We need a feed-through terminal block for panel builders: one pole that joins two wires in a control cabinet, clipped on a 35 mm top-hat rail (IEC 60715, 7.5 mm deep with 1 mm lips or 15 mm deep with 1.5 mm lips) in rows of like blocks. Nobody goes back to a cabinet to retighten, so the joint has to stay good by itself. Wires run from 1.5 to 16 mm², finely stranded, without ferrules, up to 6.3 mm across the bare copper. Wires and tools come from the front, because ducts stand close on both sides. The fitter has one 1 x 5.5 mm flat screwdriver for everything, including taking one block off the rail, and shouldn't need more than 60 N to work a clamp.

Ratings are 76 A and 1000 V, 8 kV impulse, pollution degree 3, 1.92 kA for one second, and at most 45 K rise. Wires must stand pulls of 40 N (1.5 mm²), 80 N (6 mm²) and 100 N (16 mm²). Installed rows must be finger-safe (IP20), and the insulation V-0. Our jumper combs fix the pitch at 12.2 mm. Each block needs two jumper positions, 5.4 mm apart across the rail, each with a 3.8 x 3 mm hole in the conductor, 2.5 mm free below it and a latch edge 18.7 mm above it. It also takes our 6 mm snap-in labels and a 2.3 mm test plug. Keep it within 90 mm across the rail, 50 mm above it, and 40 g.

We're a connector maker and expect 500,000 a year. I'd like it to leave the door at about 90 cents. The tool room won't build a mould with more than one slide, and assembly has two people.

# The design

The pitch and the wire pull against each other here. The jumper combs fix 12.2 mm, and inside that I need a conductor at least as large as a 16 mm² wire, insulation from the next block, and a clamp that lets 6.3 mm of loose strands through.

**Holding a wire that nobody retightens**

A screw clamp makes plenty of force, but strands settle under it and the force goes with them. It also adds a screw and a cage at each end. A push-in leaf spring follows the strands, but I want some 97 N on a 16 mm² wire. Against a leaf at 45 degrees that means pushing the wire in with about the same force, and fine strands without a ferrule would buckle. So the screwdriver has to open the clamp first.

I choose a looped strip spring with a window. The window hangs over the end of the conductor. A tongue bears on the conductor's inner face, and the window's outer edge, the crosspiece, pulls the wire against the outer face. The force closes within metal, so creep of the plastic can't slacken it.

The strip is 301 stainless spring steel, 0.68 x 10.2 mm. From the foot of the bow to the crosspiece is 16.8 mm high, and a 24 degree swing opens 6.4 mm beside the conductor if the bow acts as a hinge. The strip really bends along its length, and I estimate 6.9 mm. A post inside the loop ends the stroke.

The spring also stands 10 degrees preloaded when shut. If the bow took all 34 degrees, its surface strain would be 0.34 x 0.59 / 12.2 = 1.6%, while this strip yields near 0.95%. It would lose force at first use. I therefore form the bow 12 degrees wider still and squeeze it once before assembly, so the set happens there.

I estimate 40 N on 1.5 mm² and 97 N on 16 mm². Plain friction on both sides, 2 x 0.45 x 97 = 87 N, misses the 100 N pull. The crosspiece must bite, so its edge stays as punched, neither tumbled nor plated. With 1.0 at that edge and 0.45 at the conductor, 1.45 x 97 = 141 N. Five cross grooves, 0.2 mm deep, help on the conductor's side.

The 6 mm² wire sets the strip's thickness. At 0.65 mm the spring would hold only 75 N there, short of 80. Its force grows with the cube of the thickness, so 0.68 mm gives (0.68 / 0.65)³ = 1.15 times as much, or 86 N. At 0.7 mm the screwdriver would need 62 N, over the 60 allowed. So the strip has to be ordered to within 0.01 mm: at 0.67 mm it still holds 82 N, and at 0.69 mm the screwdriver needs just 60 N.

**A conductor as large as its wire**

Wires come from the front, so the conductor is a flat U whose uprights stand parallel to them. In ETP copper, 1.6 x 10.6 mm gives 17 mm². Brass, at about 28% of copper's conductivity, would need some 60 mm², or 5.7 mm of thickness at this width. About 90 mm of copper path has 0.1 milliohm when warm and loses 0.6 W at 76 A.

The uprights narrow to 7 mm at the top to enter the spring's 7.5 mm window. Their tips bend inward by 45 degrees to lead the wire in. The jumper holes leave 12.2 mm² beside them. These narrow places are short.

The bar is pierced and cropped from strip of its own width, which wastes little copper, then bent, tumbled and barrel tinned. Plating comes last so that it covers the cut edges.

**One side left open**

A closed housing needs a second wall. At 1 mm, that wall would leave 10.2 mm between the two, so 16.3 mm² of bar at most, with no play for fitting it, and it would need a second moulding. So I leave one side open and let the next block's 1 mm back wall close it. The last block needs an end cover, a separate item; sockets in the open side take its pegs. The cost aim settles it as well: four pieces, no fasteners.

The housing is V-0 polyamide, injection moulded, with the mould opening along the width. Chambers, rail foot, label grooves and coring are all drawn in that direction with 0.5 degrees of draft. The entries from above belong to the single slide: wire funnels, test holes, screwdriver shafts and jumper shafts.

The bar weighs about 14 g and the springs 5 g, which leaves some 21 g, or 18 cm³, of plastic in an envelope of 80 x 12.2 x 51 mm with the foot, or 50 cm³. The thick places are therefore cored, some from the back too, which also evens out cooling.

The bar slides in edgewise. Ribs pinch its base by 0.1 mm on each face, and a key in the housing enters a notch in each upright to take the wire's pull. If one key took all 100 N on its 1.5 x 1.4 mm of flat bearing, it would see 48 MPa, which is high for polyamide. The ribs share that load.

**Getting the blade behind the spring**

Each screwdriver shaft is 6.2 x 8.2 mm at the top. The blade enters with its handle leaning outward and wedges between the spring's shoulder and a chamber wall that slopes at about 28 degrees. As the blade comes upright, the crosspiece moves out under the funnel. Friction has to hold the blade to leave a hand free for the wire; on so blunt a wedge that is to be tested. Pushed straight down from the start, the blade only lands on the spring's crown.

The funnel narrows from 10.2 x 10.5 to 8.2 x 7.5 mm. The 12 mm test finger has a tapered tip that enters the mouth; I estimate that it stops 1 to 2 mm above the bar. The test hole beside it brings a 2.3 mm plug down between the bar's bent tip and the shaft's wall, where it wedges.

**Gripping the rail**

A steel rail clip would outlast plastic, but it is another piece to stamp and fit. I mould the foot into the housing: a fixed hook that reaches 1.4 mm and, on a sprung leg, a catch that reaches 1.3 mm. They stand 34.6 mm apart at the open side and 34.8 mm at the back because of draft, so the leg stays slightly bent on a 35 mm rail. At the open side the slot is 1.6 mm high and wedges to 1 mm at its roots, which takes both lip thicknesses.

A 100 N pull on the wire above the catch loads the catch with 100 x 47 / 33.5 = 140 N, because the block rocks about the hook. I estimate 45 MPa at the leg's knee.

**Putting it together**

There are no bought components. The bar goes in a nest. Each spring is squeezed to a steel stop, which presets it, then threaded over a bar tip and released. Bar and springs are pressed together into the housing, which lies open side up, with the loops round their posts. Each clamp is worked once before packing.

**Check against the brief**

- Pitch 12.2 mm: met. Across the rail: met, 80 mm. Above the rail: met, 44 mm. Mass: met, about 36 g.
- Rail: to be tested at its limits. The foot is 7 mm deep, which leaves 0.5 mm under it on a 7.5 mm rail. On a rail at its lower limit of 34.7 mm, the grip falls to 0.1 mm at the open side and to nothing at the back, so it may rattle. The steel catch called for below must press on that rail too.
- Largest wire, 6.3 mm: to be tested. The hinge figure of 6.4 mm leaves only 0.1 mm, the estimate for the bent strip 0.6 mm. If the wire sticks, the post must stand further outward, which adds to the screwdriver's push.
- Pull-out: to be tested. I estimate 58 N on 1.5 mm², 86 N on 6 mm² and 141 N on 16 mm², all with guessed friction. The 6 mm² wire has the least to spare. If it slips, the crosspiece or the grooves must bite harder, since the screwdriver's limit rules out thicker strip. The keys and the rail foot need the same test.
- Screwdriver push of 60 N: to be tested. I estimate 57 N with the handle levered upright, and strip only 0.01 mm thicker would bring that to 60. Without that lever it is about 120 N, a miss, so the instructions show the lean. Whether you accept a clamp that depends on it is still open; if not, the shaft and its sloping wall must be redrawn.
- No retightening: the spring follows the strands; ageing is to be tested.
- Rise of 45 K: to be tested. 1.92 kA for one second: to be tested; I estimate 95 K of heating in the narrow places.
- Insulation: the bar lies 10.3 mm above the rail seat, against 8 mm of clearance for 8 kV. I estimate 14 mm of creepage, against 12.5 mm for a plastic of the best tracking group. A jumper's tips, 2.5 mm lower, come to 7.8 mm from the rail in a straight line, with a 1 mm wall of the housing between, so the impulse test is to be done with a jumper fitted too. Between neighbouring bars the way leads over the top, from tips 6.6 mm down: at least 2 x 6.6 = 13.2 mm.
- V-0: depends on the grade, which must be listed V-0 at the thinnest walls; the one under the bar is 0.8 mm. IP20: to be tested, and only with a neighbour or end cover on the open side.
- Jumpers and labels: met, with 2.7 mm free under the bar, latch edges 18.7 mm above it and 6 mm grooves. Test plug: met, pinched in a gap of 2.1 mm; a thin needle probe has to be leaned toward the funnel.
- Removal with the screwdriver: missed. A notch in the foot levers the catch clear, but I estimate over 4% strain in the leg, above the 2.4% I would allow this polyamide. Clipping on pushes the catch back 1.3 + 0.4 = 1.7 mm, which overstrains the leg too. Conditioning the mouldings with moisture helps. This is the price of having no steel clip, and the leg may break. Before release the catch must become one, a fifth piece, with the rail's full clearance and creepage to the bar and to a jumper's tips. Its spring, its seat in the housing, the blade's hold on it and the blade's way in beside the duct have to be worked out, and it must bear the 140 N from a pulled wire. The model doesn't have it yet: it still shows the moulded catch.
- One slide: met. Two people at 500,000 a year: to be timed.
- 90 cents: not costed. The single open housing, the moulded hook, the bar strip used at its full width and the lack of fasteners serve it, but the steel catch adds a stamping and its fitting.

design.py (build123d, millimetres) builds the pieces and their assembly, and ends with product, the parts list, where each made piece names the folder of its shop programs. Its other words: bodies: what moves as one, the first standing still; joins: how the copies of a body hold; joints: a tree, each at 0 in the pose drawn; flexible: thin and springy; stops: copies that meet at the end of a range; order: each copy with the way it comes from, and how far; show: about six seconds of the product at work; stands: false if it is held, hung or bolted down; mounted: what a wall, door or bench holds; flexes: a piece that bends as the hinge; bends: pressed aside as the other moves; limbs: a latch, tab or flap that bends as part of its piece; yearly: how many are made in a year; spec: the ratings, loads, sizes and flows of such a product; tools: tool points with their payload.

FILE: design.py
"""Spring-cage feed-through terminal block: 16 mm2, 76 A, 1000 V, for 35 mm top-hat rail."""
from build123d import *


# x runs across the rail from the block's middle, y from the open side to the back, z up from the feet.
LENGTH, WIDTH, SEAT = 80, 12.2, 7
END, MID, TOP = LENGTH / 2, WIDTH / 2, SEAT + 44
DRAFT = 0.5
# Depths from the open side
DEEP, WIRE_DEEP, WEB, STEP, SKIN = WIDTH - 1, 9.8, 5.4, 1.6, 0.6

# Foot for IEC 60715 rail TH 35, with lips 1 or 1.5 thick. The sprung leg stands RAIL_GRIP inside the rail's edge,
# and presses the lips into a wedge at the root of hook and catch, which draws them against the seat.
RAIL_W, RAIL_GRIP, HOOK_X, HOOK_REACH, CATCH_REACH = 35, 0.4, 17.6, 1.4, 1.3
CATCH_X = HOOK_X - RAIL_W + RAIL_GRIP
LIP_Z, LEDGE_Z, WEDGE = SEAT - 1, SEAT - 1.6, 0.25
FOOT_ROOT, FOOT_LEG, CATCH_ROOT, CATCH_SWING = 13.9, -36.2, 12.8, 15

# Current bar
BAR_T, BAR_W, BAR_X, BAR_Z = 1.6, 10.6, 27.1, 17.3  # x: the wire faces; z: the underside
BAR_Y = DEEP - BAR_W / 2
BAR_R = 1.3  # inside radius
BAR_RISE, BAR_SHOULDER, NECK_W = 22.4, 20, 7  # the spring's side straps slide on the shoulders, which lead its tail into its slot
TIP_ANGLE, TIP_L, TIP_W = 45, 3.7, 5
GROOVE_W, GROOVE_DEEP, GROOVE_PITCH, GROOVES = 0.3, 0.2, 0.7, 5
GROOVE_Z = [17.4 + k * GROOVE_PITCH for k in range(GROOVES)]  # the upper two face the crosspiece on thin wires
# A notch in the back edge of each upright sits on a key of the housing, which takes the wire's pull
KEY_Z, KEY_H, KEY_NOSE, PLAY = 32, 3, 0.4, 0.3
NOTCH_H, NOTCH_DEEP = KEY_H + 0.4, DEEP - WIRE_DEEP + KEY_NOSE + 0.1
SERRATION_L, SERRATION_Y = 4, (-3, 0, 3)  # coined under the base; the housing's ribs bed into them
JUMPER_X, JUMPER_PITCH = -4.3, 5.4
JUMPERS = [JUMPER_X - JUMPER_PITCH / 2, JUMPER_X + JUMPER_PITCH / 2]
JUMPER_HOLE = (3.8, 3, 0.5)  # length, width and corner, for a plug of two legs that spring apart along the bar

# Cage spring, from the tongue's tip: (flat before the bend, inside radius, angle)
SPRING_T = 0.68  # 0.65 would hold only 75 N on 6 mm2, and 0.7 would take over 60 N at the screwdriver
SPRING_W, TONGUE_W, TONGUE_LEAN = 10.2, 6.6, 5
SPRING_BENDS = [(5.1, 20, 2 * TONGUE_LEAN), (5, 4, -161), (9.7, 3.6, -106), (0.8, 42, -18)]  # heel, bow, shoulder, crown
TAIL, STUB = 1.3, 0.5  # the stub is what the cut-off leaves of the next tongue
WINDOW_L, WINDOW_W, WINDOW_R = 10.3, 7.5, 0.3
BITE_Z, BITE_LEAN = -1.4, 7  # the window is punched square to the strip, so the crosspiece leads with its sharp lower edge
# Degrees by which the finished bow stands open, and by which it is formed wider for the preset
PRELOAD, PRESET = 10, 12  # it presses with 23 N shut, 40 N on 1.5 mm2 and 97 N on 16 mm2
CLAMP_SWING = 24  # up to the post; the bent strip then opens 6.9 beyond the bar, the hinge 6.4
SPRING_X, SPRING_Z = BAR_X - BAR_T, 38.8  # where the tongue's tip bears on the bar

# Housing outlines: corners (x, z) or (x, z, radius). Those of the clamps are given for the +x end.
BAY_L, BAY_Z = 11.2, 39.6
BAY_LEFT, BAY_RIGHT = JUMPER_X - BAY_L / 2, JUMPER_X + BAY_L / 2
ROOF, END_WALL, WIRE_FLOOR, CHANNEL_X, CHANNEL_Z, CHANNEL_TOP = TOP - 1.2, END - 1.1, 25.9, BAR_X + PLAY, BAR_Z - 0.2, 20.9
UNDER_WIRE, UNDER_BAR, BESIDE_BAR = WIRE_FLOOR - 1.2, CHANNEL_Z - 0.8, CHANNEL_X + 1
# Marker grooves on the shoulders and at the top
SHOULDER = [(END, 43.7, 0.6), (39.1, 44, 0.3), (38.8, 43.5, 0.2), (38, 43.5, 0.3), (36.7, 49.6, 0.2), (38.2, 49.6, 0.4), (37.7, TOP, 0.5)]
TOP_CENTRE = [(10.9, TOP, 0.9), (10.1, 48.9), (10.5, 48.8), (10.5, 47.9), (4.3, 47.9), (4.3, 48.8), (4.7, 48.9), (4, TOP, 1), (2, TOP, 0.5),
              (BAY_RIGHT + 0.1, 48.5, 3), (BAY_RIGHT, BAY_Z), (BAY_LEFT, BAY_Z), (BAY_LEFT - 0.2, 48.5, 3), (-10.7, TOP, 0.8)]
# Underside: sprung foot with its catch, rail seat and fixed hook
SPRUNG_FOOT = [(-END, FOOT_ROOT, 0.7), (FOOT_LEG, FOOT_ROOT, 1.1), (FOOT_LEG, 5.1, 0.6), (-END, 5.1, 0.9), (-END, 0, 0.8), (-25, 0, 30), (-17.3, 1, 1),
               (CATCH_X + CATCH_REACH, 4.4, 1), (CATCH_X + CATCH_REACH, LEDGE_Z - 0.1, 0.2), (CATCH_X + WEDGE, LEDGE_Z, 0.5), (CATCH_X, LIP_Z, 0.5),
               (CATCH_X, 7.4, 4), (-15.2, FOOT_ROOT, 0.6), (-13.8, FOOT_ROOT, 0.6), (-15.5, SEAT, 0.5)]
FIXED_HOOK = [(HOOK_X, SEAT), (HOOK_X, LIP_Z, 0.5), (HOOK_X - WEDGE, LEDGE_Z, 0.5), (HOOK_X - HOOK_REACH, LEDGE_Z - 0.15, 0.2), (16.5, 3.6, 3), (18.3, -0.3, 1.7),
              (END, 5.3, 2)]
FOOT_WINDOW = [(-35.3, FOOT_ROOT, 1.1), (-17.1, FOOT_ROOT, 0.8), (-18.3, 7.6, 5), (-18.2, 4.7, 0.8), (-17.1, 4, 0.3), (-18, 1.9, 1), (-25, 0.85, 30), (-35.3, 0.85, 1)]
PRY_NOTCH = [(FOOT_LEG, 7), (FOOT_LEG, 3.4, 0.8), (-38, 3.4, 0.3), (-38.1, 4.9, 0.9), (-39.4, 5.3), (-39.4, 7)]
HEEL_NOTCH = [(FOOT_LEG, -1), (FOOT_LEG, 2, 0.3), (-37.8, 2, 0.3), (-37.8, -1)]
# Round one clamp: bar channel, wire pocket, slot for the spring's tail, roof with its nose, inner wall
WIRE_X, SLOT_Z = 34.2, 34.7
CHAMBER = [(CHANNEL_X, CHANNEL_Z, 0.8), (CHANNEL_X, WIRE_FLOOR), (WIRE_X, WIRE_FLOOR, 0.5), (WIRE_X, SLOT_Z, 1.1), (END_WALL, SLOT_Z - 2, 0.3), (END_WALL, 36.1, 0.4),
           (CHANNEL_X, 39.4), (27.1, 41.5), (24.2, 45), (20.1, 45), (17.8, 39.2, 0.6), (15.7, 39.2, 0.6), (13.9, 42.6, 0.6), (11.6, 42.6, 0.8),
           (11.6, 31.6, 6), (15.9, 23.4, 4), (16.1, CHANNEL_TOP)]
TROUGH = [(-10.4, CHANNEL_Z), (-9.9, 14.5, 0.6), (1.2, 14.5, 0.6), (1.5, CHANNEL_Z)]
POST_FACE = 18.6
POST = [(22.1, 36.4, 0.6), (POST_FACE, 36.4, 2), (POST_FACE, 34, 0.3), (20.9, 34, 0.6), (20.9, 25.1, 0.6), (18.7, 25.1, 0.2), (18.7, 23.9, 0.2), (20.7, 23.9, 0.6),
        (20.7, 22.3, 0.3), (22.1, 22.3, 0.3), (22.1, 23.9, 0.6), (23.4, 23.9, 0.2), (23.4, 25.1, 0.2), (22.1, 25.1, 0.6)]
# The tool shaft's outer wall runs on down to a shelf over the spring
BLADE_GUIDE, GUIDE_Y = [(19.3, 39.3, 0.2), (23.5, 39.3, 0.2), (23.5, 40.4, 0.2), (20.6, 40.4, 0.5), (20.3, 45.3), (19.3, 45.3)], 2.8
WIRE_WALL = [(CHANNEL_X, UNDER_WIRE + 0.5), (WIRE_X + 0.7, UNDER_WIRE + 0.5), (WIRE_X + 0.7, 33.6), (CHANNEL_X, 33.6)]
# Coring
TOOL_RECESS = [(11.3, ROOF, 0.6), (22, ROOF), (22, 46.2), (19.3, 46.2, 0.4), (16.8, 39.8, 0.5), (14.5, 43.9, 0.5), (11.3, 43.9, 0.5)]
TOOL_SLOT = [TOOL_RECESS[0], (12.3, ROOF), (12.5, 43.9, 0.5), TOOL_RECESS[-1]]
TEST_POCKET, TEST_POCKET_DEEP = [(21.5, ROOF), (26.3, ROOF, 0.5), (26.3, 46.2, 0.5), (21.5, 46.2)], 3.2
FUNNEL_POCKET = [(32.5, ROOF), (35.5, ROOF, 0.5), (37.2, 42.5, 0.8), (END_WALL, 42.5, 0.4), (END_WALL, 36.9, 0.5), (32.5, 38.7)]
GRIP_POCKET = [(35.3, WIRE_FLOOR, 0.4), (36.7, WIRE_FLOOR, 0.4), (37.4, 29, 6), (END_WALL, 31.7, 0.3), (35.3, 33.2, 0.5)]
TRUSS = [[(-36.3, UNDER_WIRE, 0.4), (-32.1, UNDER_WIRE, 0.5), (-34.8, 19.4, 0.5), (-36.8, 19.4, 0.5)],
         [(-30.9, UNDER_WIRE, 0.6), (-BESIDE_BAR, UNDER_WIRE, 0.5), (-BESIDE_BAR, 21.3, 0.6), (-33.6, 19.1, 0.6)]]
GUSSETS = [[(-33.2, 17.4, 0.5), (-BESIDE_BAR, 17.4, 0.6), (-BESIDE_BAR, 20, 0.6)],
           [(-38.8, 14.9, 0.4), (-35.5, 14.9, 0.4), (-37.4, 17.5, 0.4)]]
CENTRE_POCKETS = [[(-15, 22.2, 0.7), (-10.2, 22.2, 0.6), (-10.2, 26.6, 1), (-11.3, 29.2, 0.6)],
                  [(2.6, 34.8, 0.7), (10.3, 34.8, 0.7), (10.3, BAY_Z, 0.7), (2.6, BAY_Z, 0.7)],
                  [(2.6, 27.6, 0.7), (12.2, 27.6, 0.7), (10.2, 31.3, 5), (10.2, 33.9, 0.7), (2.6, 33.9, 0.7)],
                  [(1.5, 22.2, 0.7), (15, 22.2, 0.7), (12.6, 26.7, 0.7), (1.5, 26.7, 0.7)]]
CORNER_POCKET = [(BESIDE_BAR, CHANNEL_Z, 0.6), (36.3, CHANNEL_Z), (36.3, UNDER_WIRE, 0.6), (BESIDE_BAR, UNDER_WIRE, 0.8)]
CREEP_Z = UNDER_BAR - 1.6  # a groove counts as creepage from 1.5 wide (IEC 60664-1, pollution degree 3)
BASE_POCKET = [(-14.2, SEAT + 1, 0.4), (18.8, SEAT + 1, 1), (18.8, 4.6, 0.8), (17.5, 4.1), (19, 0.9, 0.6), (END_WALL, 6.1, 0.8), (END_WALL, 12.3, 1), (37, UNDER_BAR, 0.4),
               (2.4, UNDER_BAR, 0.5), (2, 13.5, 1), (-10.7, 13.5, 1), (-11.2, UNDER_BAR, 0.5), (-33.9, UNDER_BAR, 0.4), (-33.9, 15.2, 0.4), (-27.6, 15.2), (-27.3, CREEP_Z), (-12.4, CREEP_Z, 1.2)]
RIB_Y = 2.5
BASE_RIBS = [[(11.6, 16.6), (11.6, 13.9, 0.4), (17.9, 13.9, 0.5), (17.9, 7.5), (19.1, 7.5), (19.1, 16.6)],
             [(-28, 14.3), (-12.9, 14.3), (-12.4, 16.6), (-18.1, 16.6), (-18.1, 15.2, 0.4), (-28, 15.2)]]
MARKER_POCKET = [(2.6, 40.7, 0.5), (10.3, 40.7, 0.5), (10.3, 46.8, 0.5), (5.5, 46.8, 0.5), (5.5, 43.6, 1.5), (2.6, 43.6, 0.5)]  # in the back

# Hollow grips: (side, height of the middle, radius)
GRIPS, GRIP_DEEP = [(-1, 23.2, 15), (1, 21.8, 19)], 2.5
GRIP_RIBS, GRIP_RIB_R, GRIP_SPAN = 11, 0.3, 48
# Ribs that pinch the bar, by PINCH on each face
PINCH_X, PINCH_W, PINCH, LEAD_IN, LAND_H = 15.3, 1.6, 0.1, 1.5, 1
# Sockets for the end cover's pegs
PEGS, PEG_D, PEG_DEEP, PEG_MOUTH, PEG_BOSS = [(-35.2, 17.4), (3.2, 45.9), (35.2, 17.4)], 2.4, 2.6, 3.2, 4
WEB_PEG, WEB_PEG_D, WEB_PEG_DEEP = (6.9, 12.2), 3.9, 3.6
# Ejector pads on the thin rims, and ejector marks: (x, z, diameter)
MARK_DEEP = 0.1
FOOT_PADS = [(-27.7, 0.6, 1), (-20.6, 1.3, 1)]
RIM_PADS = [(-13.1, 12, 1.4), (-8.9, 7.7, 1.2), (-1.9, 7.7, 1.2), (16, 7.7, 1.2), (20.2, 1, 1.3), (29.2, 3.2, 1.2), (39.3, 9.4, 1.2)]
TOOL_PAD = (12.9, 47.2, 1.4)
CLAMP_MARKS = [(36.3, 50.2, 0.9), (39.2, 43, 0.7), (39.3, 32.2, 0.8), (36.9, 25.2, 1), (31.8, 39.1, 1.2), (25.3, 45.2, 1.3), (16.8, 39.9, 0.8), (21.7, 50.4, 0.8),
               (20.5, 35.1, 1.8), (21.5, 24.5, 1.6), (35.1, 33.5, 0.8), (15.2, 22.1, 0.8)]
CENTRE_MARKS = [(JUMPER_X, 34, 1.9), (JUMPER_X, 30.6, 1.9), (JUMPER_X, 22.1, 1.4), (-11, 29.7, 1.2), (-10.8, 43, 1.3), (14.9, 50.4, 0.8), (13.7, 43.2, 0.8),
                (28.4, 25.2, 0.9), (-31.6, 25.1, 1.2)]
FOOT_MARKS = [(-16.3, 13.7, 1.5), (-16.4, 4.7, 0.9), (-35.75, 13.2, 0.7), (-35.5, 0.7, 1), (-39.1, 4.2, 1.3), (-39, 0.9, 1.3), (16.9, 4.6, 0.8)]

# Openings in the top
FUNNEL_X, FUNNEL, JACKET_R = 29.7, (10.2, 10.5, 4.3), 6.9
FUNNEL_Z, THROAT_Z = 47.5, 45  # it narrows between these, and stops the IEC 60529 finger above the bar's tip
THROAT_X, THROAT, THROAT_END = 30, (8.2, 7.5, 1.2), 37  # passes IEC 60947-1 gauge A7 beside the bar
TEST_X, TEST_D, TEST_MOUTH, TEST_SQUARE, TEST_Z = 22, 2.9, 3.8, 2.4, 46.5  # a 2.3 mm test plug wedges between the bar's tip and the blade guide
TOOL_X, TOOL_L, TOOL_W, TOOL_Z = 16.3, 6.2, 8.2, 38.5  # a 1 x 5.5 blade leans across it to get behind the spring's shoulder
SLIT_L, SLIT_W = 1, 0.6
BAY_W, LEDGE, DIVIDER, DIVIDER_Z = 10.4, 0.7, 0.8, 36
SHAFT_Y, SHAFT_W, SHAFT_STEP, SHAFT_STEP_Z, SHAFT_END = 5.7, 9.6, 0.7, 29.5, CHANNEL_TOP - 0.5
PLUG_RIB_Z, PLUG_GUIDE_Z = 28.5, 22.5  # ribs that lead a jumper's plug into its hole
LATCH_WINDOW, LATCH_Z, LATCH_PITCH = (3, 1.8, 0.4), 36.7, 5.8


def mirrored(corners, side=-1):
    return [(side * x, *rest) for x, *rest in corners]


def profile(corners):
    """A face from its corners, rounded where they give a radius."""
    with BuildSketch() as sketch:
        with BuildLine():
            FilletPolyline([c[:2] for c in corners], radius=[c[2] if len(c) > 2 else 0 for c in corners], close=True)
        make_face()
    return sketch.face()


def disc(x, z, d):
    with BuildSketch() as sketch, Locations((x, z)):
        Circle(d / 2)
    return sketch.face()


def drafted(face, start, end):
    """The face drawn from y = start to y = end, narrowing by the mould's draft."""
    with BuildPart() as prism:
        with BuildSketch(Plane.XZ.offset(-start)):
            add(face)
        extrude(amount=end - start, dir=(0, 1, 0))
        draft(faces().filter_by(Plane.XZ, reverse=True), Plane((0, start, 0), z_dir=(0, end - start, 0)), DRAFT)
    return prism.part


def level(x, z, y=MID):
    """A horizontal sketch plane."""
    return Plane((x, y, z))


def chambers():
    """The room for bar, springs, wire ends and jumper tips."""
    return drafted(profile(CHAMBER + mirrored(CHAMBER)[::-1] + TROUGH), 0, DEEP)


def clamp_openings():
    """Wire funnel, test hole and screwdriver shaft of the +x clamp, down to the chamber's roof."""
    with BuildPart() as openings:
        with BuildSketch(level(FUNNEL_X, TOP)):
            RectangleRounded(*FUNNEL)
        extrude(amount=FUNNEL_Z - TOP, taper=DRAFT)
        with BuildSketch(level(THROAT_X, THROAT_Z, BAR_Y), mode=Mode.PRIVATE) as throat:
            RectangleRounded(*THROAT)
        loft([faces().sort_by(Axis.Z)[0], throat.sketch.face()])
        extrude(throat.sketch, amount=THROAT_END - THROAT_Z, taper=DRAFT)

        with BuildSketch(Plane((TEST_X, MID, 0), x_dir=(1, 0, 0), z_dir=(0, -1, 0))):
            Polygon((0, TOP), (0, TEST_Z), (TEST_D / 2 - 0.05, TEST_Z), (TEST_D / 2, TOP - 0.8), (TEST_MOUTH / 2, TOP), align=None)
        revolve(axis=Axis((TEST_X, MID, 0), (0, 0, 1)))
        with BuildSketch(level(TEST_X, TEST_Z)):
            RectangleRounded(TEST_SQUARE, TEST_SQUARE, 0.8, rotation=45)
        extrude(amount=-2, taper=DRAFT)

        for z, narrower in ((TOP, 0), (TOOL_Z, 0.3)):
            with BuildSketch(level(TOOL_X, z)):
                Rectangle(TOOL_L - narrower, TOOL_W - narrower)
                with Locations((TOOL_L / 2, 0)), GridLocations(0, TOOL_W - SLIT_W, 1, 2):
                    Rectangle(2 * SLIT_L - narrower, SLIT_W - narrower)
        loft(ruled=True)
        add(chambers(), mode=Mode.SUBTRACT)
    return openings.part


def top_openings():
    """All that opens upward: the entries of both clamps and the two jumper shafts."""
    with BuildPart() as openings:
        add(clamp_openings())
        mirror(about=Plane.YZ)
        with BuildSketch(level(JUMPER_X, BAY_Z)):
            Rectangle(BAY_L, BAY_W)
        extrude(amount=-LEDGE)
        for top, bottom, y, step in ((BAY_Z - LEDGE, SHAFT_STEP_Z, SHAFT_Y, 0), (SHAFT_STEP_Z, SHAFT_END, BAR_Y, SHAFT_STEP)):
            with BuildSketch(level(JUMPER_X, top, y)):
                Rectangle(BAY_L - 2 * step, SHAFT_W - step)
            extrude(amount=bottom - top, taper=DRAFT)
        # The divider, and in each shaft a rib with a V that narrows to the bar's hole
        for x, top in [(JUMPER_X, DIVIDER_Z)] + [(x, PLUG_RIB_Z) for x in JUMPERS]:
            with BuildSketch(level(x, top)):
                Rectangle(DIVIDER, WIDTH)
            extrude(amount=BAR_Z - top, taper=-DRAFT, mode=Mode.SUBTRACT)
        half = (JUMPER_HOLE[1] + PLAY) / 2
        flank = [(half, SHAFT_END), (half + 0.05, PLUG_GUIDE_Z), (SHAFT_W / 2 - SHAFT_STEP, PLUG_RIB_Z)]
        with BuildSketch(*[Plane.YZ.offset(x) for x in JUMPERS]), Locations((BAR_Y, 0)):
            Polygon(*flank, *mirrored(flank)[::-1], align=None)
        extrude(amount=DIVIDER, both=True)
    return openings.part


def clamp_coring():
    """Pockets that keep the walls even round the +x clamp, alike in both sides."""
    with BuildPart() as coring:
        for corners, depth in ((TOOL_RECESS, SKIN), (TOOL_SLOT, WEB), (TEST_POCKET, TEST_POCKET_DEEP), (FUNNEL_POCKET, WEB)):
            add(drafted(profile(corners), 0, depth))
        with BuildSketch(level(FUNNEL_X, TOP)):
            Circle(JACKET_R)
        extrude(amount=-TOP, mode=Mode.SUBTRACT)
        add(drafted(profile(GRIP_POCKET), 0, WEB))
        mirror(about=Plane.XZ.offset(-MID))  # the back
    return coring.part


def foot_notches():
    return [drafted(profile(PRY_NOTCH), 0, WIRE_DEEP), drafted(profile(HEEL_NOTCH), 0, STEP)]


def pinch_ribs():
    """Two ribs with lead-ins; their gripping faces have no draft and pinch the bar from above and below."""
    grip_z = BAR_Z + BAR_T - PINCH
    with BuildPart() as ribs:
        with BuildSketch(Plane.YZ):
            Polygon((0, CHANNEL_TOP), (0, grip_z + LEAD_IN), (LEAD_IN, grip_z), (DEEP, grip_z), (DEEP, CHANNEL_TOP), align=None)
            Polygon((0, CHANNEL_Z), (DEEP, CHANNEL_Z), (DEEP, BAR_Z + PINCH), (LEAD_IN, BAR_Z + PINCH), align=None)
        extrude(amount=PINCH_W, both=True)
        with BuildSketch(level(0, 0, DEEP / 2)):
            Trapezoid(PINCH_W, DEEP, 90 - DRAFT, rotation=180)
        extrude(amount=TOP, mode=Mode.INTERSECT)
    return ribs.part


def key():
    """The key in the +x upright's notch, with a chamfered nose."""
    with BuildPart() as key:
        with BuildSketch(Plane.XZ.offset(-DEEP)), Locations((SPRING_X + 0.1, KEY_Z)):
            Rectangle(BAR_T + PLAY, KEY_H, align=(Align.MIN, Align.CENTER))
        extrude(amount=DEEP - WIRE_DEEP + KEY_NOSE)
        chamfer(edges().group_by(Axis.Y)[0], KEY_NOSE)
    return key.part


def make_housing():
    with BuildSketch() as outline:
        add(profile(SHOULDER + TOP_CENTRE + mirrored(SHOULDER)[::-1] + SPRUNG_FOOT + FIXED_HOOK))
        for side, z, radius in GRIPS:
            with Locations((side * (END - GRIP_DEEP + radius), z)):
                Circle(radius, mode=Mode.SUBTRACT)
                with PolarLocations(radius, GRIP_RIBS, 90 + side * 90 - GRIP_SPAN / 2, GRIP_SPAN, endpoint=True):
                    Circle(GRIP_RIB_R)
    corner_pocket, base_pocket = [profile(corners).cut(disc(*PEGS[-1], PEG_BOSS)) for corners in (CORNER_POCKET, BASE_POCKET)]
    webbed = [base_pocket, *map(profile, GUSSETS)]
    coring, ribs = clamp_coring(), pinch_ribs()

    with BuildPart() as housing:
        add(drafted(outline.face(), 0, WIDTH))
        # Sprung foot: two legs, a beam, and a notch to lever it by
        add([drafted(profile(FOOT_WINDOW), WIDTH, 0), *foot_notches()], mode=Mode.SUBTRACT)

        # Room for bar, springs and wires, with a stop post and a blade guide at each clamp
        add(chambers(), mode=Mode.SUBTRACT)
        add([drafted(profile(mirrored(corners, side)), DEEP, front)
             for corners, front in ((POST, 0), (BLADE_GUIDE, GUIDE_Y), (WIRE_WALL, WIRE_DEEP)) for side in (1, -1)])

        # Coring from the open side, and from the back
        add([drafted(profile(corners), 0, DEEP) for corners in TRUSS + CENTRE_POCKETS], mode=Mode.SUBTRACT)
        add([*[drafted(face, 0, WEB) for face in webbed], drafted(corner_pocket, 0, WIRE_DEEP), coring, coring.mirror(Plane.YZ)], mode=Mode.SUBTRACT)
        add([*[drafted(face, WIDTH, WIDTH - WEB) for face in webbed], drafted(profile(MARKER_POCKET), WIDTH, STEP),
             *[drafted(disc(x, z, PEG_D), WIDTH, WEB) for x, z in PEGS]], mode=Mode.SUBTRACT)

        # Ribs under the bar, and ejector pads
        add([*[drafted(profile(corners), WEB, RIB_Y) for corners in BASE_RIBS],
             *[drafted(disc(*pad), WEB, 0) for pad in RIM_PADS + [TOOL_PAD]],
             *[drafted(disc(*pad), 0, WIDTH) for pad in FOOT_PADS]])

        # Entries, and the windows in which the jumpers latch
        add(top_openings(), mode=Mode.SUBTRACT)
        with BuildSketch(Plane.XZ), Locations((JUMPER_X, LATCH_Z)), GridLocations(LATCH_PITCH, 0, 2, 1):
            RectangleRounded(*LATCH_WINDOW)
        extrude(amount=-STEP, mode=Mode.SUBTRACT)

        # Seat of the bar
        with Locations((PINCH_X, 0), (-PINCH_X, 0)):
            add(ribs)
        add([key(), key().mirror(Plane.YZ)])
        # Lands with lead-ins centre it by its uprights' outer faces and close the wire pockets' floors
        with BuildSketch(level(0, UNDER_WIRE, 0)):
            Polygon((CHANNEL_X, 0), (CHANNEL_X, DEEP), (BAR_X + PLAY / 2, DEEP), (BAR_X + PLAY / 2, LEAD_IN), align=None)
            mirror(about=Plane.YZ)
        extrude(amount=LAND_H)

        # Peg sockets
        add(drafted(disc(*WEB_PEG, WEB_PEG_D + 2), WIDTH - WEB, WEB + WEB_PEG_DEEP + 1))  # boss on the back
        add(drafted(disc(*WEB_PEG, WEB_PEG_D), WEB, WEB + WEB_PEG_DEEP), mode=Mode.SUBTRACT)
        with Locations(Plane.XZ), Locations(PEGS):
            CounterBoreHole(PEG_D / 2, PEG_MOUTH / 2, 0.2, PEG_DEEP)

        # Ejector marks
        with BuildSketch(Plane.XZ):
            add([disc(*mark) for mark in CLAMP_MARKS + mirrored(CLAMP_MARKS) + CENTRE_MARKS + FOOT_MARKS])
        extrude(amount=-MARK_DEEP, mode=Mode.SUBTRACT)
    return housing.part


def make_current_bar():
    """Origin: the middle of the underside."""
    radius = BAR_R + BAR_T / 2
    with BuildPart() as bar:
        with BuildLine(Plane.XZ) as path:
            base = Line((0, BAR_T / 2), (BAR_X - BAR_T - BAR_R, BAR_T / 2))
            corner = JernArc(base @ 1, base % 1, radius, 90)
            upright = Line(corner @ 1, (BAR_X - BAR_T / 2, BAR_SHOULDER))
        with BuildSketch(Plane.YZ), Locations((0, BAR_T / 2)):
            Rectangle(BAR_W, BAR_T)
        sweep(path=path.wire())
        # Neck for the spring's window, and the tapered tip that leads the wire in
        with BuildSketch(level(BAR_X - BAR_T / 2, BAR_SHOULDER, 0)):
            Rectangle(BAR_T, NECK_W)
        extrude(amount=BAR_RISE - BAR_SHOULDER)
        knee = Axis((BAR_X - BAR_T - BAR_R, 0, BAR_RISE), (0, -1, 0))
        revolve(faces().sort_by(Axis.Z)[-1], knee, TIP_ANGLE)
        tip = Plane(Pos(knee.position) * Rot(0, -TIP_ANGLE, 0) * Pos(radius, 0, 0))
        for plane, width in ((tip, NECK_W), (tip.offset(TIP_L), TIP_W)):
            with BuildSketch(plane):
                Rectangle(BAR_T, width)
        loft(ruled=True)
        # Grooves that bite the strands
        with Locations([(BAR_X, 0, z) for z in GROOVE_Z]):
            Box(2 * GROOVE_DEEP, NECK_W, GROOVE_W, mode=Mode.SUBTRACT)
        with Locations([(PINCH_X, y, 0) for y in SERRATION_Y]):
            Box(SERRATION_L, GROOVE_W, 2 * GROOVE_DEEP, mode=Mode.SUBTRACT)
        with Locations((BAR_X - BAR_T / 2, BAR_W / 2, KEY_Z - BAR_Z)):
            Box(BAR_T, 2 * NOTCH_DEEP, NOTCH_H, mode=Mode.SUBTRACT)
        mirror(about=Plane.YZ)
        with BuildSketch(), Locations([(x, 0) for x in JUMPERS]):
            RectangleRounded(*JUMPER_HOLE)
        extrude(amount=BAR_T, mode=Mode.SUBTRACT)
    return bar.part


def spring_path():
    """The strip's middle line: tongue, heel, bearing leg, bow, operating leg, shoulder and clamping leg."""
    end, way, legs = Vector(-SPRING_T / 2, 0), Vector(0, -1).rotate(Axis.Z, -TONGUE_LEAN), []
    with BuildLine():
        for flat, radius, angle in SPRING_BENDS:
            legs += [Line(end, end + way * flat), JernArc(end + way * flat, way, radius + SPRING_T / 2, angle)]
            end, way = legs[-1] @ 1, legs[-1] % 1
        legs.append(Line(end, end + way * TAIL))
    return [Plane.XZ * leg.edge() for leg in legs]


def make_cage_spring():
    """Origin: where the tongue's tip bears on the bar; +x points outward."""
    tongue, *loop = spring_path()
    heel, tail = [Plane(leg @ 1, x_dir=(0, 1, 0), z_dir=leg % 1) for leg in (tongue, loop[-1])]
    with BuildPart() as spring:
        with BuildSketch(heel):
            Rectangle(SPRING_W, SPRING_T)
        sweep(path=Wire(loop))
        # The window's outer edge is the crosspiece, which pulls the wire against the bar
        with BuildSketch(Location((BAR_T, 0, BITE_Z), (0, BITE_LEAN, 0))):
            RectangleRounded(WINDOW_L, WINDOW_W, WINDOW_R, align=(Align.MAX, Align.CENTER))
        extrude(amount=tongue.length / 2, both=True, mode=Mode.SUBTRACT)
        with BuildSketch(heel):
            Rectangle(TONGUE_W, SPRING_T)
        extrude(amount=-tongue.length)
        with BuildSketch(tail):
            Rectangle(TONGUE_W, SPRING_T)
        extrude(amount=STUB)
    return spring.part


if __name__ == "__main__":
    spring = make_cage_spring()
    assembly = Compound(children=[
        Location() * make_housing(),  # Housing-1
        Location((0, BAR_Y, BAR_Z)) * make_current_bar(),  # Current bar-1
        Location((SPRING_X, BAR_Y, SPRING_Z)) * spring,  # Cage spring-1
        Location((-SPRING_X, BAR_Y, SPRING_Z), (0, 0, 180)) * spring,  # Cage spring-2
    ])

BOW = Vector(SPRING_X, BAR_Y, SPRING_Z) + spring_path()[3] @ 0.5  # the foot of the bow, about which a spring bends
CLAMPS = [("right", 1, "Cage spring-1"), ("left", -1, "Cage spring-2")]

product = {
    "name": "Spring-cage feed-through terminal block, 16 mm2",
    "yearly": 500000,
    "pieces": {
        "Housing": {"folder": "housing", "material": "PA6 V0", "finish": "#b9bcc0 plastic"},
        "Current bar": {"folder": "current_bar", "material": "copper ETP", "finish": "tin"},
        # EN 10151 1.4310 +C1700, with a proof stress of about 1750 MPa once it is stress relieved
        "Cage spring": {"folder": "cage_spring", "material": "stainless spring steel 301", "finish": "#a8916f stainless steel", "flexible": True},
    },
    "bodies": {"block": ["Housing-1", "Current bar-1"], **{f"{name} spring": [copy] for name, _, copy in CLAMPS}},
    "joins": [["Current bar-1", "Housing-1", "press"]],  # each spring holds itself on the bar's neck, between tongue and crosspiece
    # A screwdriver bends the whole bow while the bearing leg stays on the bar
    "joints": [{"name": f"{name} clamp", "type": "hinge", "on": "block", "moves": f"{name} spring", "at": [side * BOW.X, BOW.Y, BOW.Z],
                "axis": [0, side, 0], "range": [0, CLAMP_SWING], "flexes": copy} for name, side, copy in CLAMPS],
    # Shut, the crosspiece bears on the bar; open, the shoulder meets the post
    "stops": [{"joint": f"{name} clamp", "at": at, "between": [copy, other]}
              for name, _, copy in CLAMPS for at, other in ((0, "Current bar-1"), (CLAMP_SWING, "Housing-1"))],
    # In the last third of the screwdriver's stroke the tail slides along the floor of its slot; on a clamped wire it stands free
    "bends": [[copy, "Housing-1"] for _, _, copy in CLAMPS],
    "limbs": [{"name": "rail catch", "of": "Housing-1", "box": [[-19, -1, 0], [-15.45, WIDTH + 1, CATCH_ROOT]],
               "at": [-16.4, MID, CATCH_ROOT], "axis": [0, 1, 0], "range": [0, CATCH_SWING]}],
    "order": [
        {"group": "insert", "steps": [{"put": ["Current bar-1"]},
                                      *[{"put": [copy], "path": [[-TIP_L * side, 0, 0], [0, 0, BAR_RISE + TIP_L]]} for _, side, copy in CLAMPS]]},
        {"put": ["Housing-1"]},
        {"put": ["@insert"], "from": [0, -1, 0], "travel": WIDTH + 2},
    ],
    "show": [{"move": {joint: to}, "seconds": 1}
             for joint, swing in (("left clamp", CLAMP_SWING), ("right clamp", CLAMP_SWING), ("rail catch", CATCH_SWING)) for to in (swing, 0)],
    "stands": False,
    "mounted": ["Housing-1"],  # on the rail
    "spec": {"size": [LENGTH, WIDTH, TOP], "grams": 36, "mates": [["Housing-1", "DIN foot"]],
             "swap": {"pull": [0, 0, 1], "grip": "Housing-1", "release": "rail catch", "live": False, "tools": True},  # it rocks off about the fixed hook
             "volts": 1000, "amps": 76, "hz": 50, "ka": 1.92, "bil_kv": 8, "watts_lost": 2.43, "ip": 20,
             # The test pull on a 16 mm2 wire in either clamp; the spring's crosspiece shares it with the bar
             "loads": [{"on": "Current bar-1", "newtons": 100, "way": [0, 0, 1], "at": [side * BAR_X, BAR_Y, BAR_Z + BAR_SHOULDER]} for _, side, _ in CLAMPS]},
}
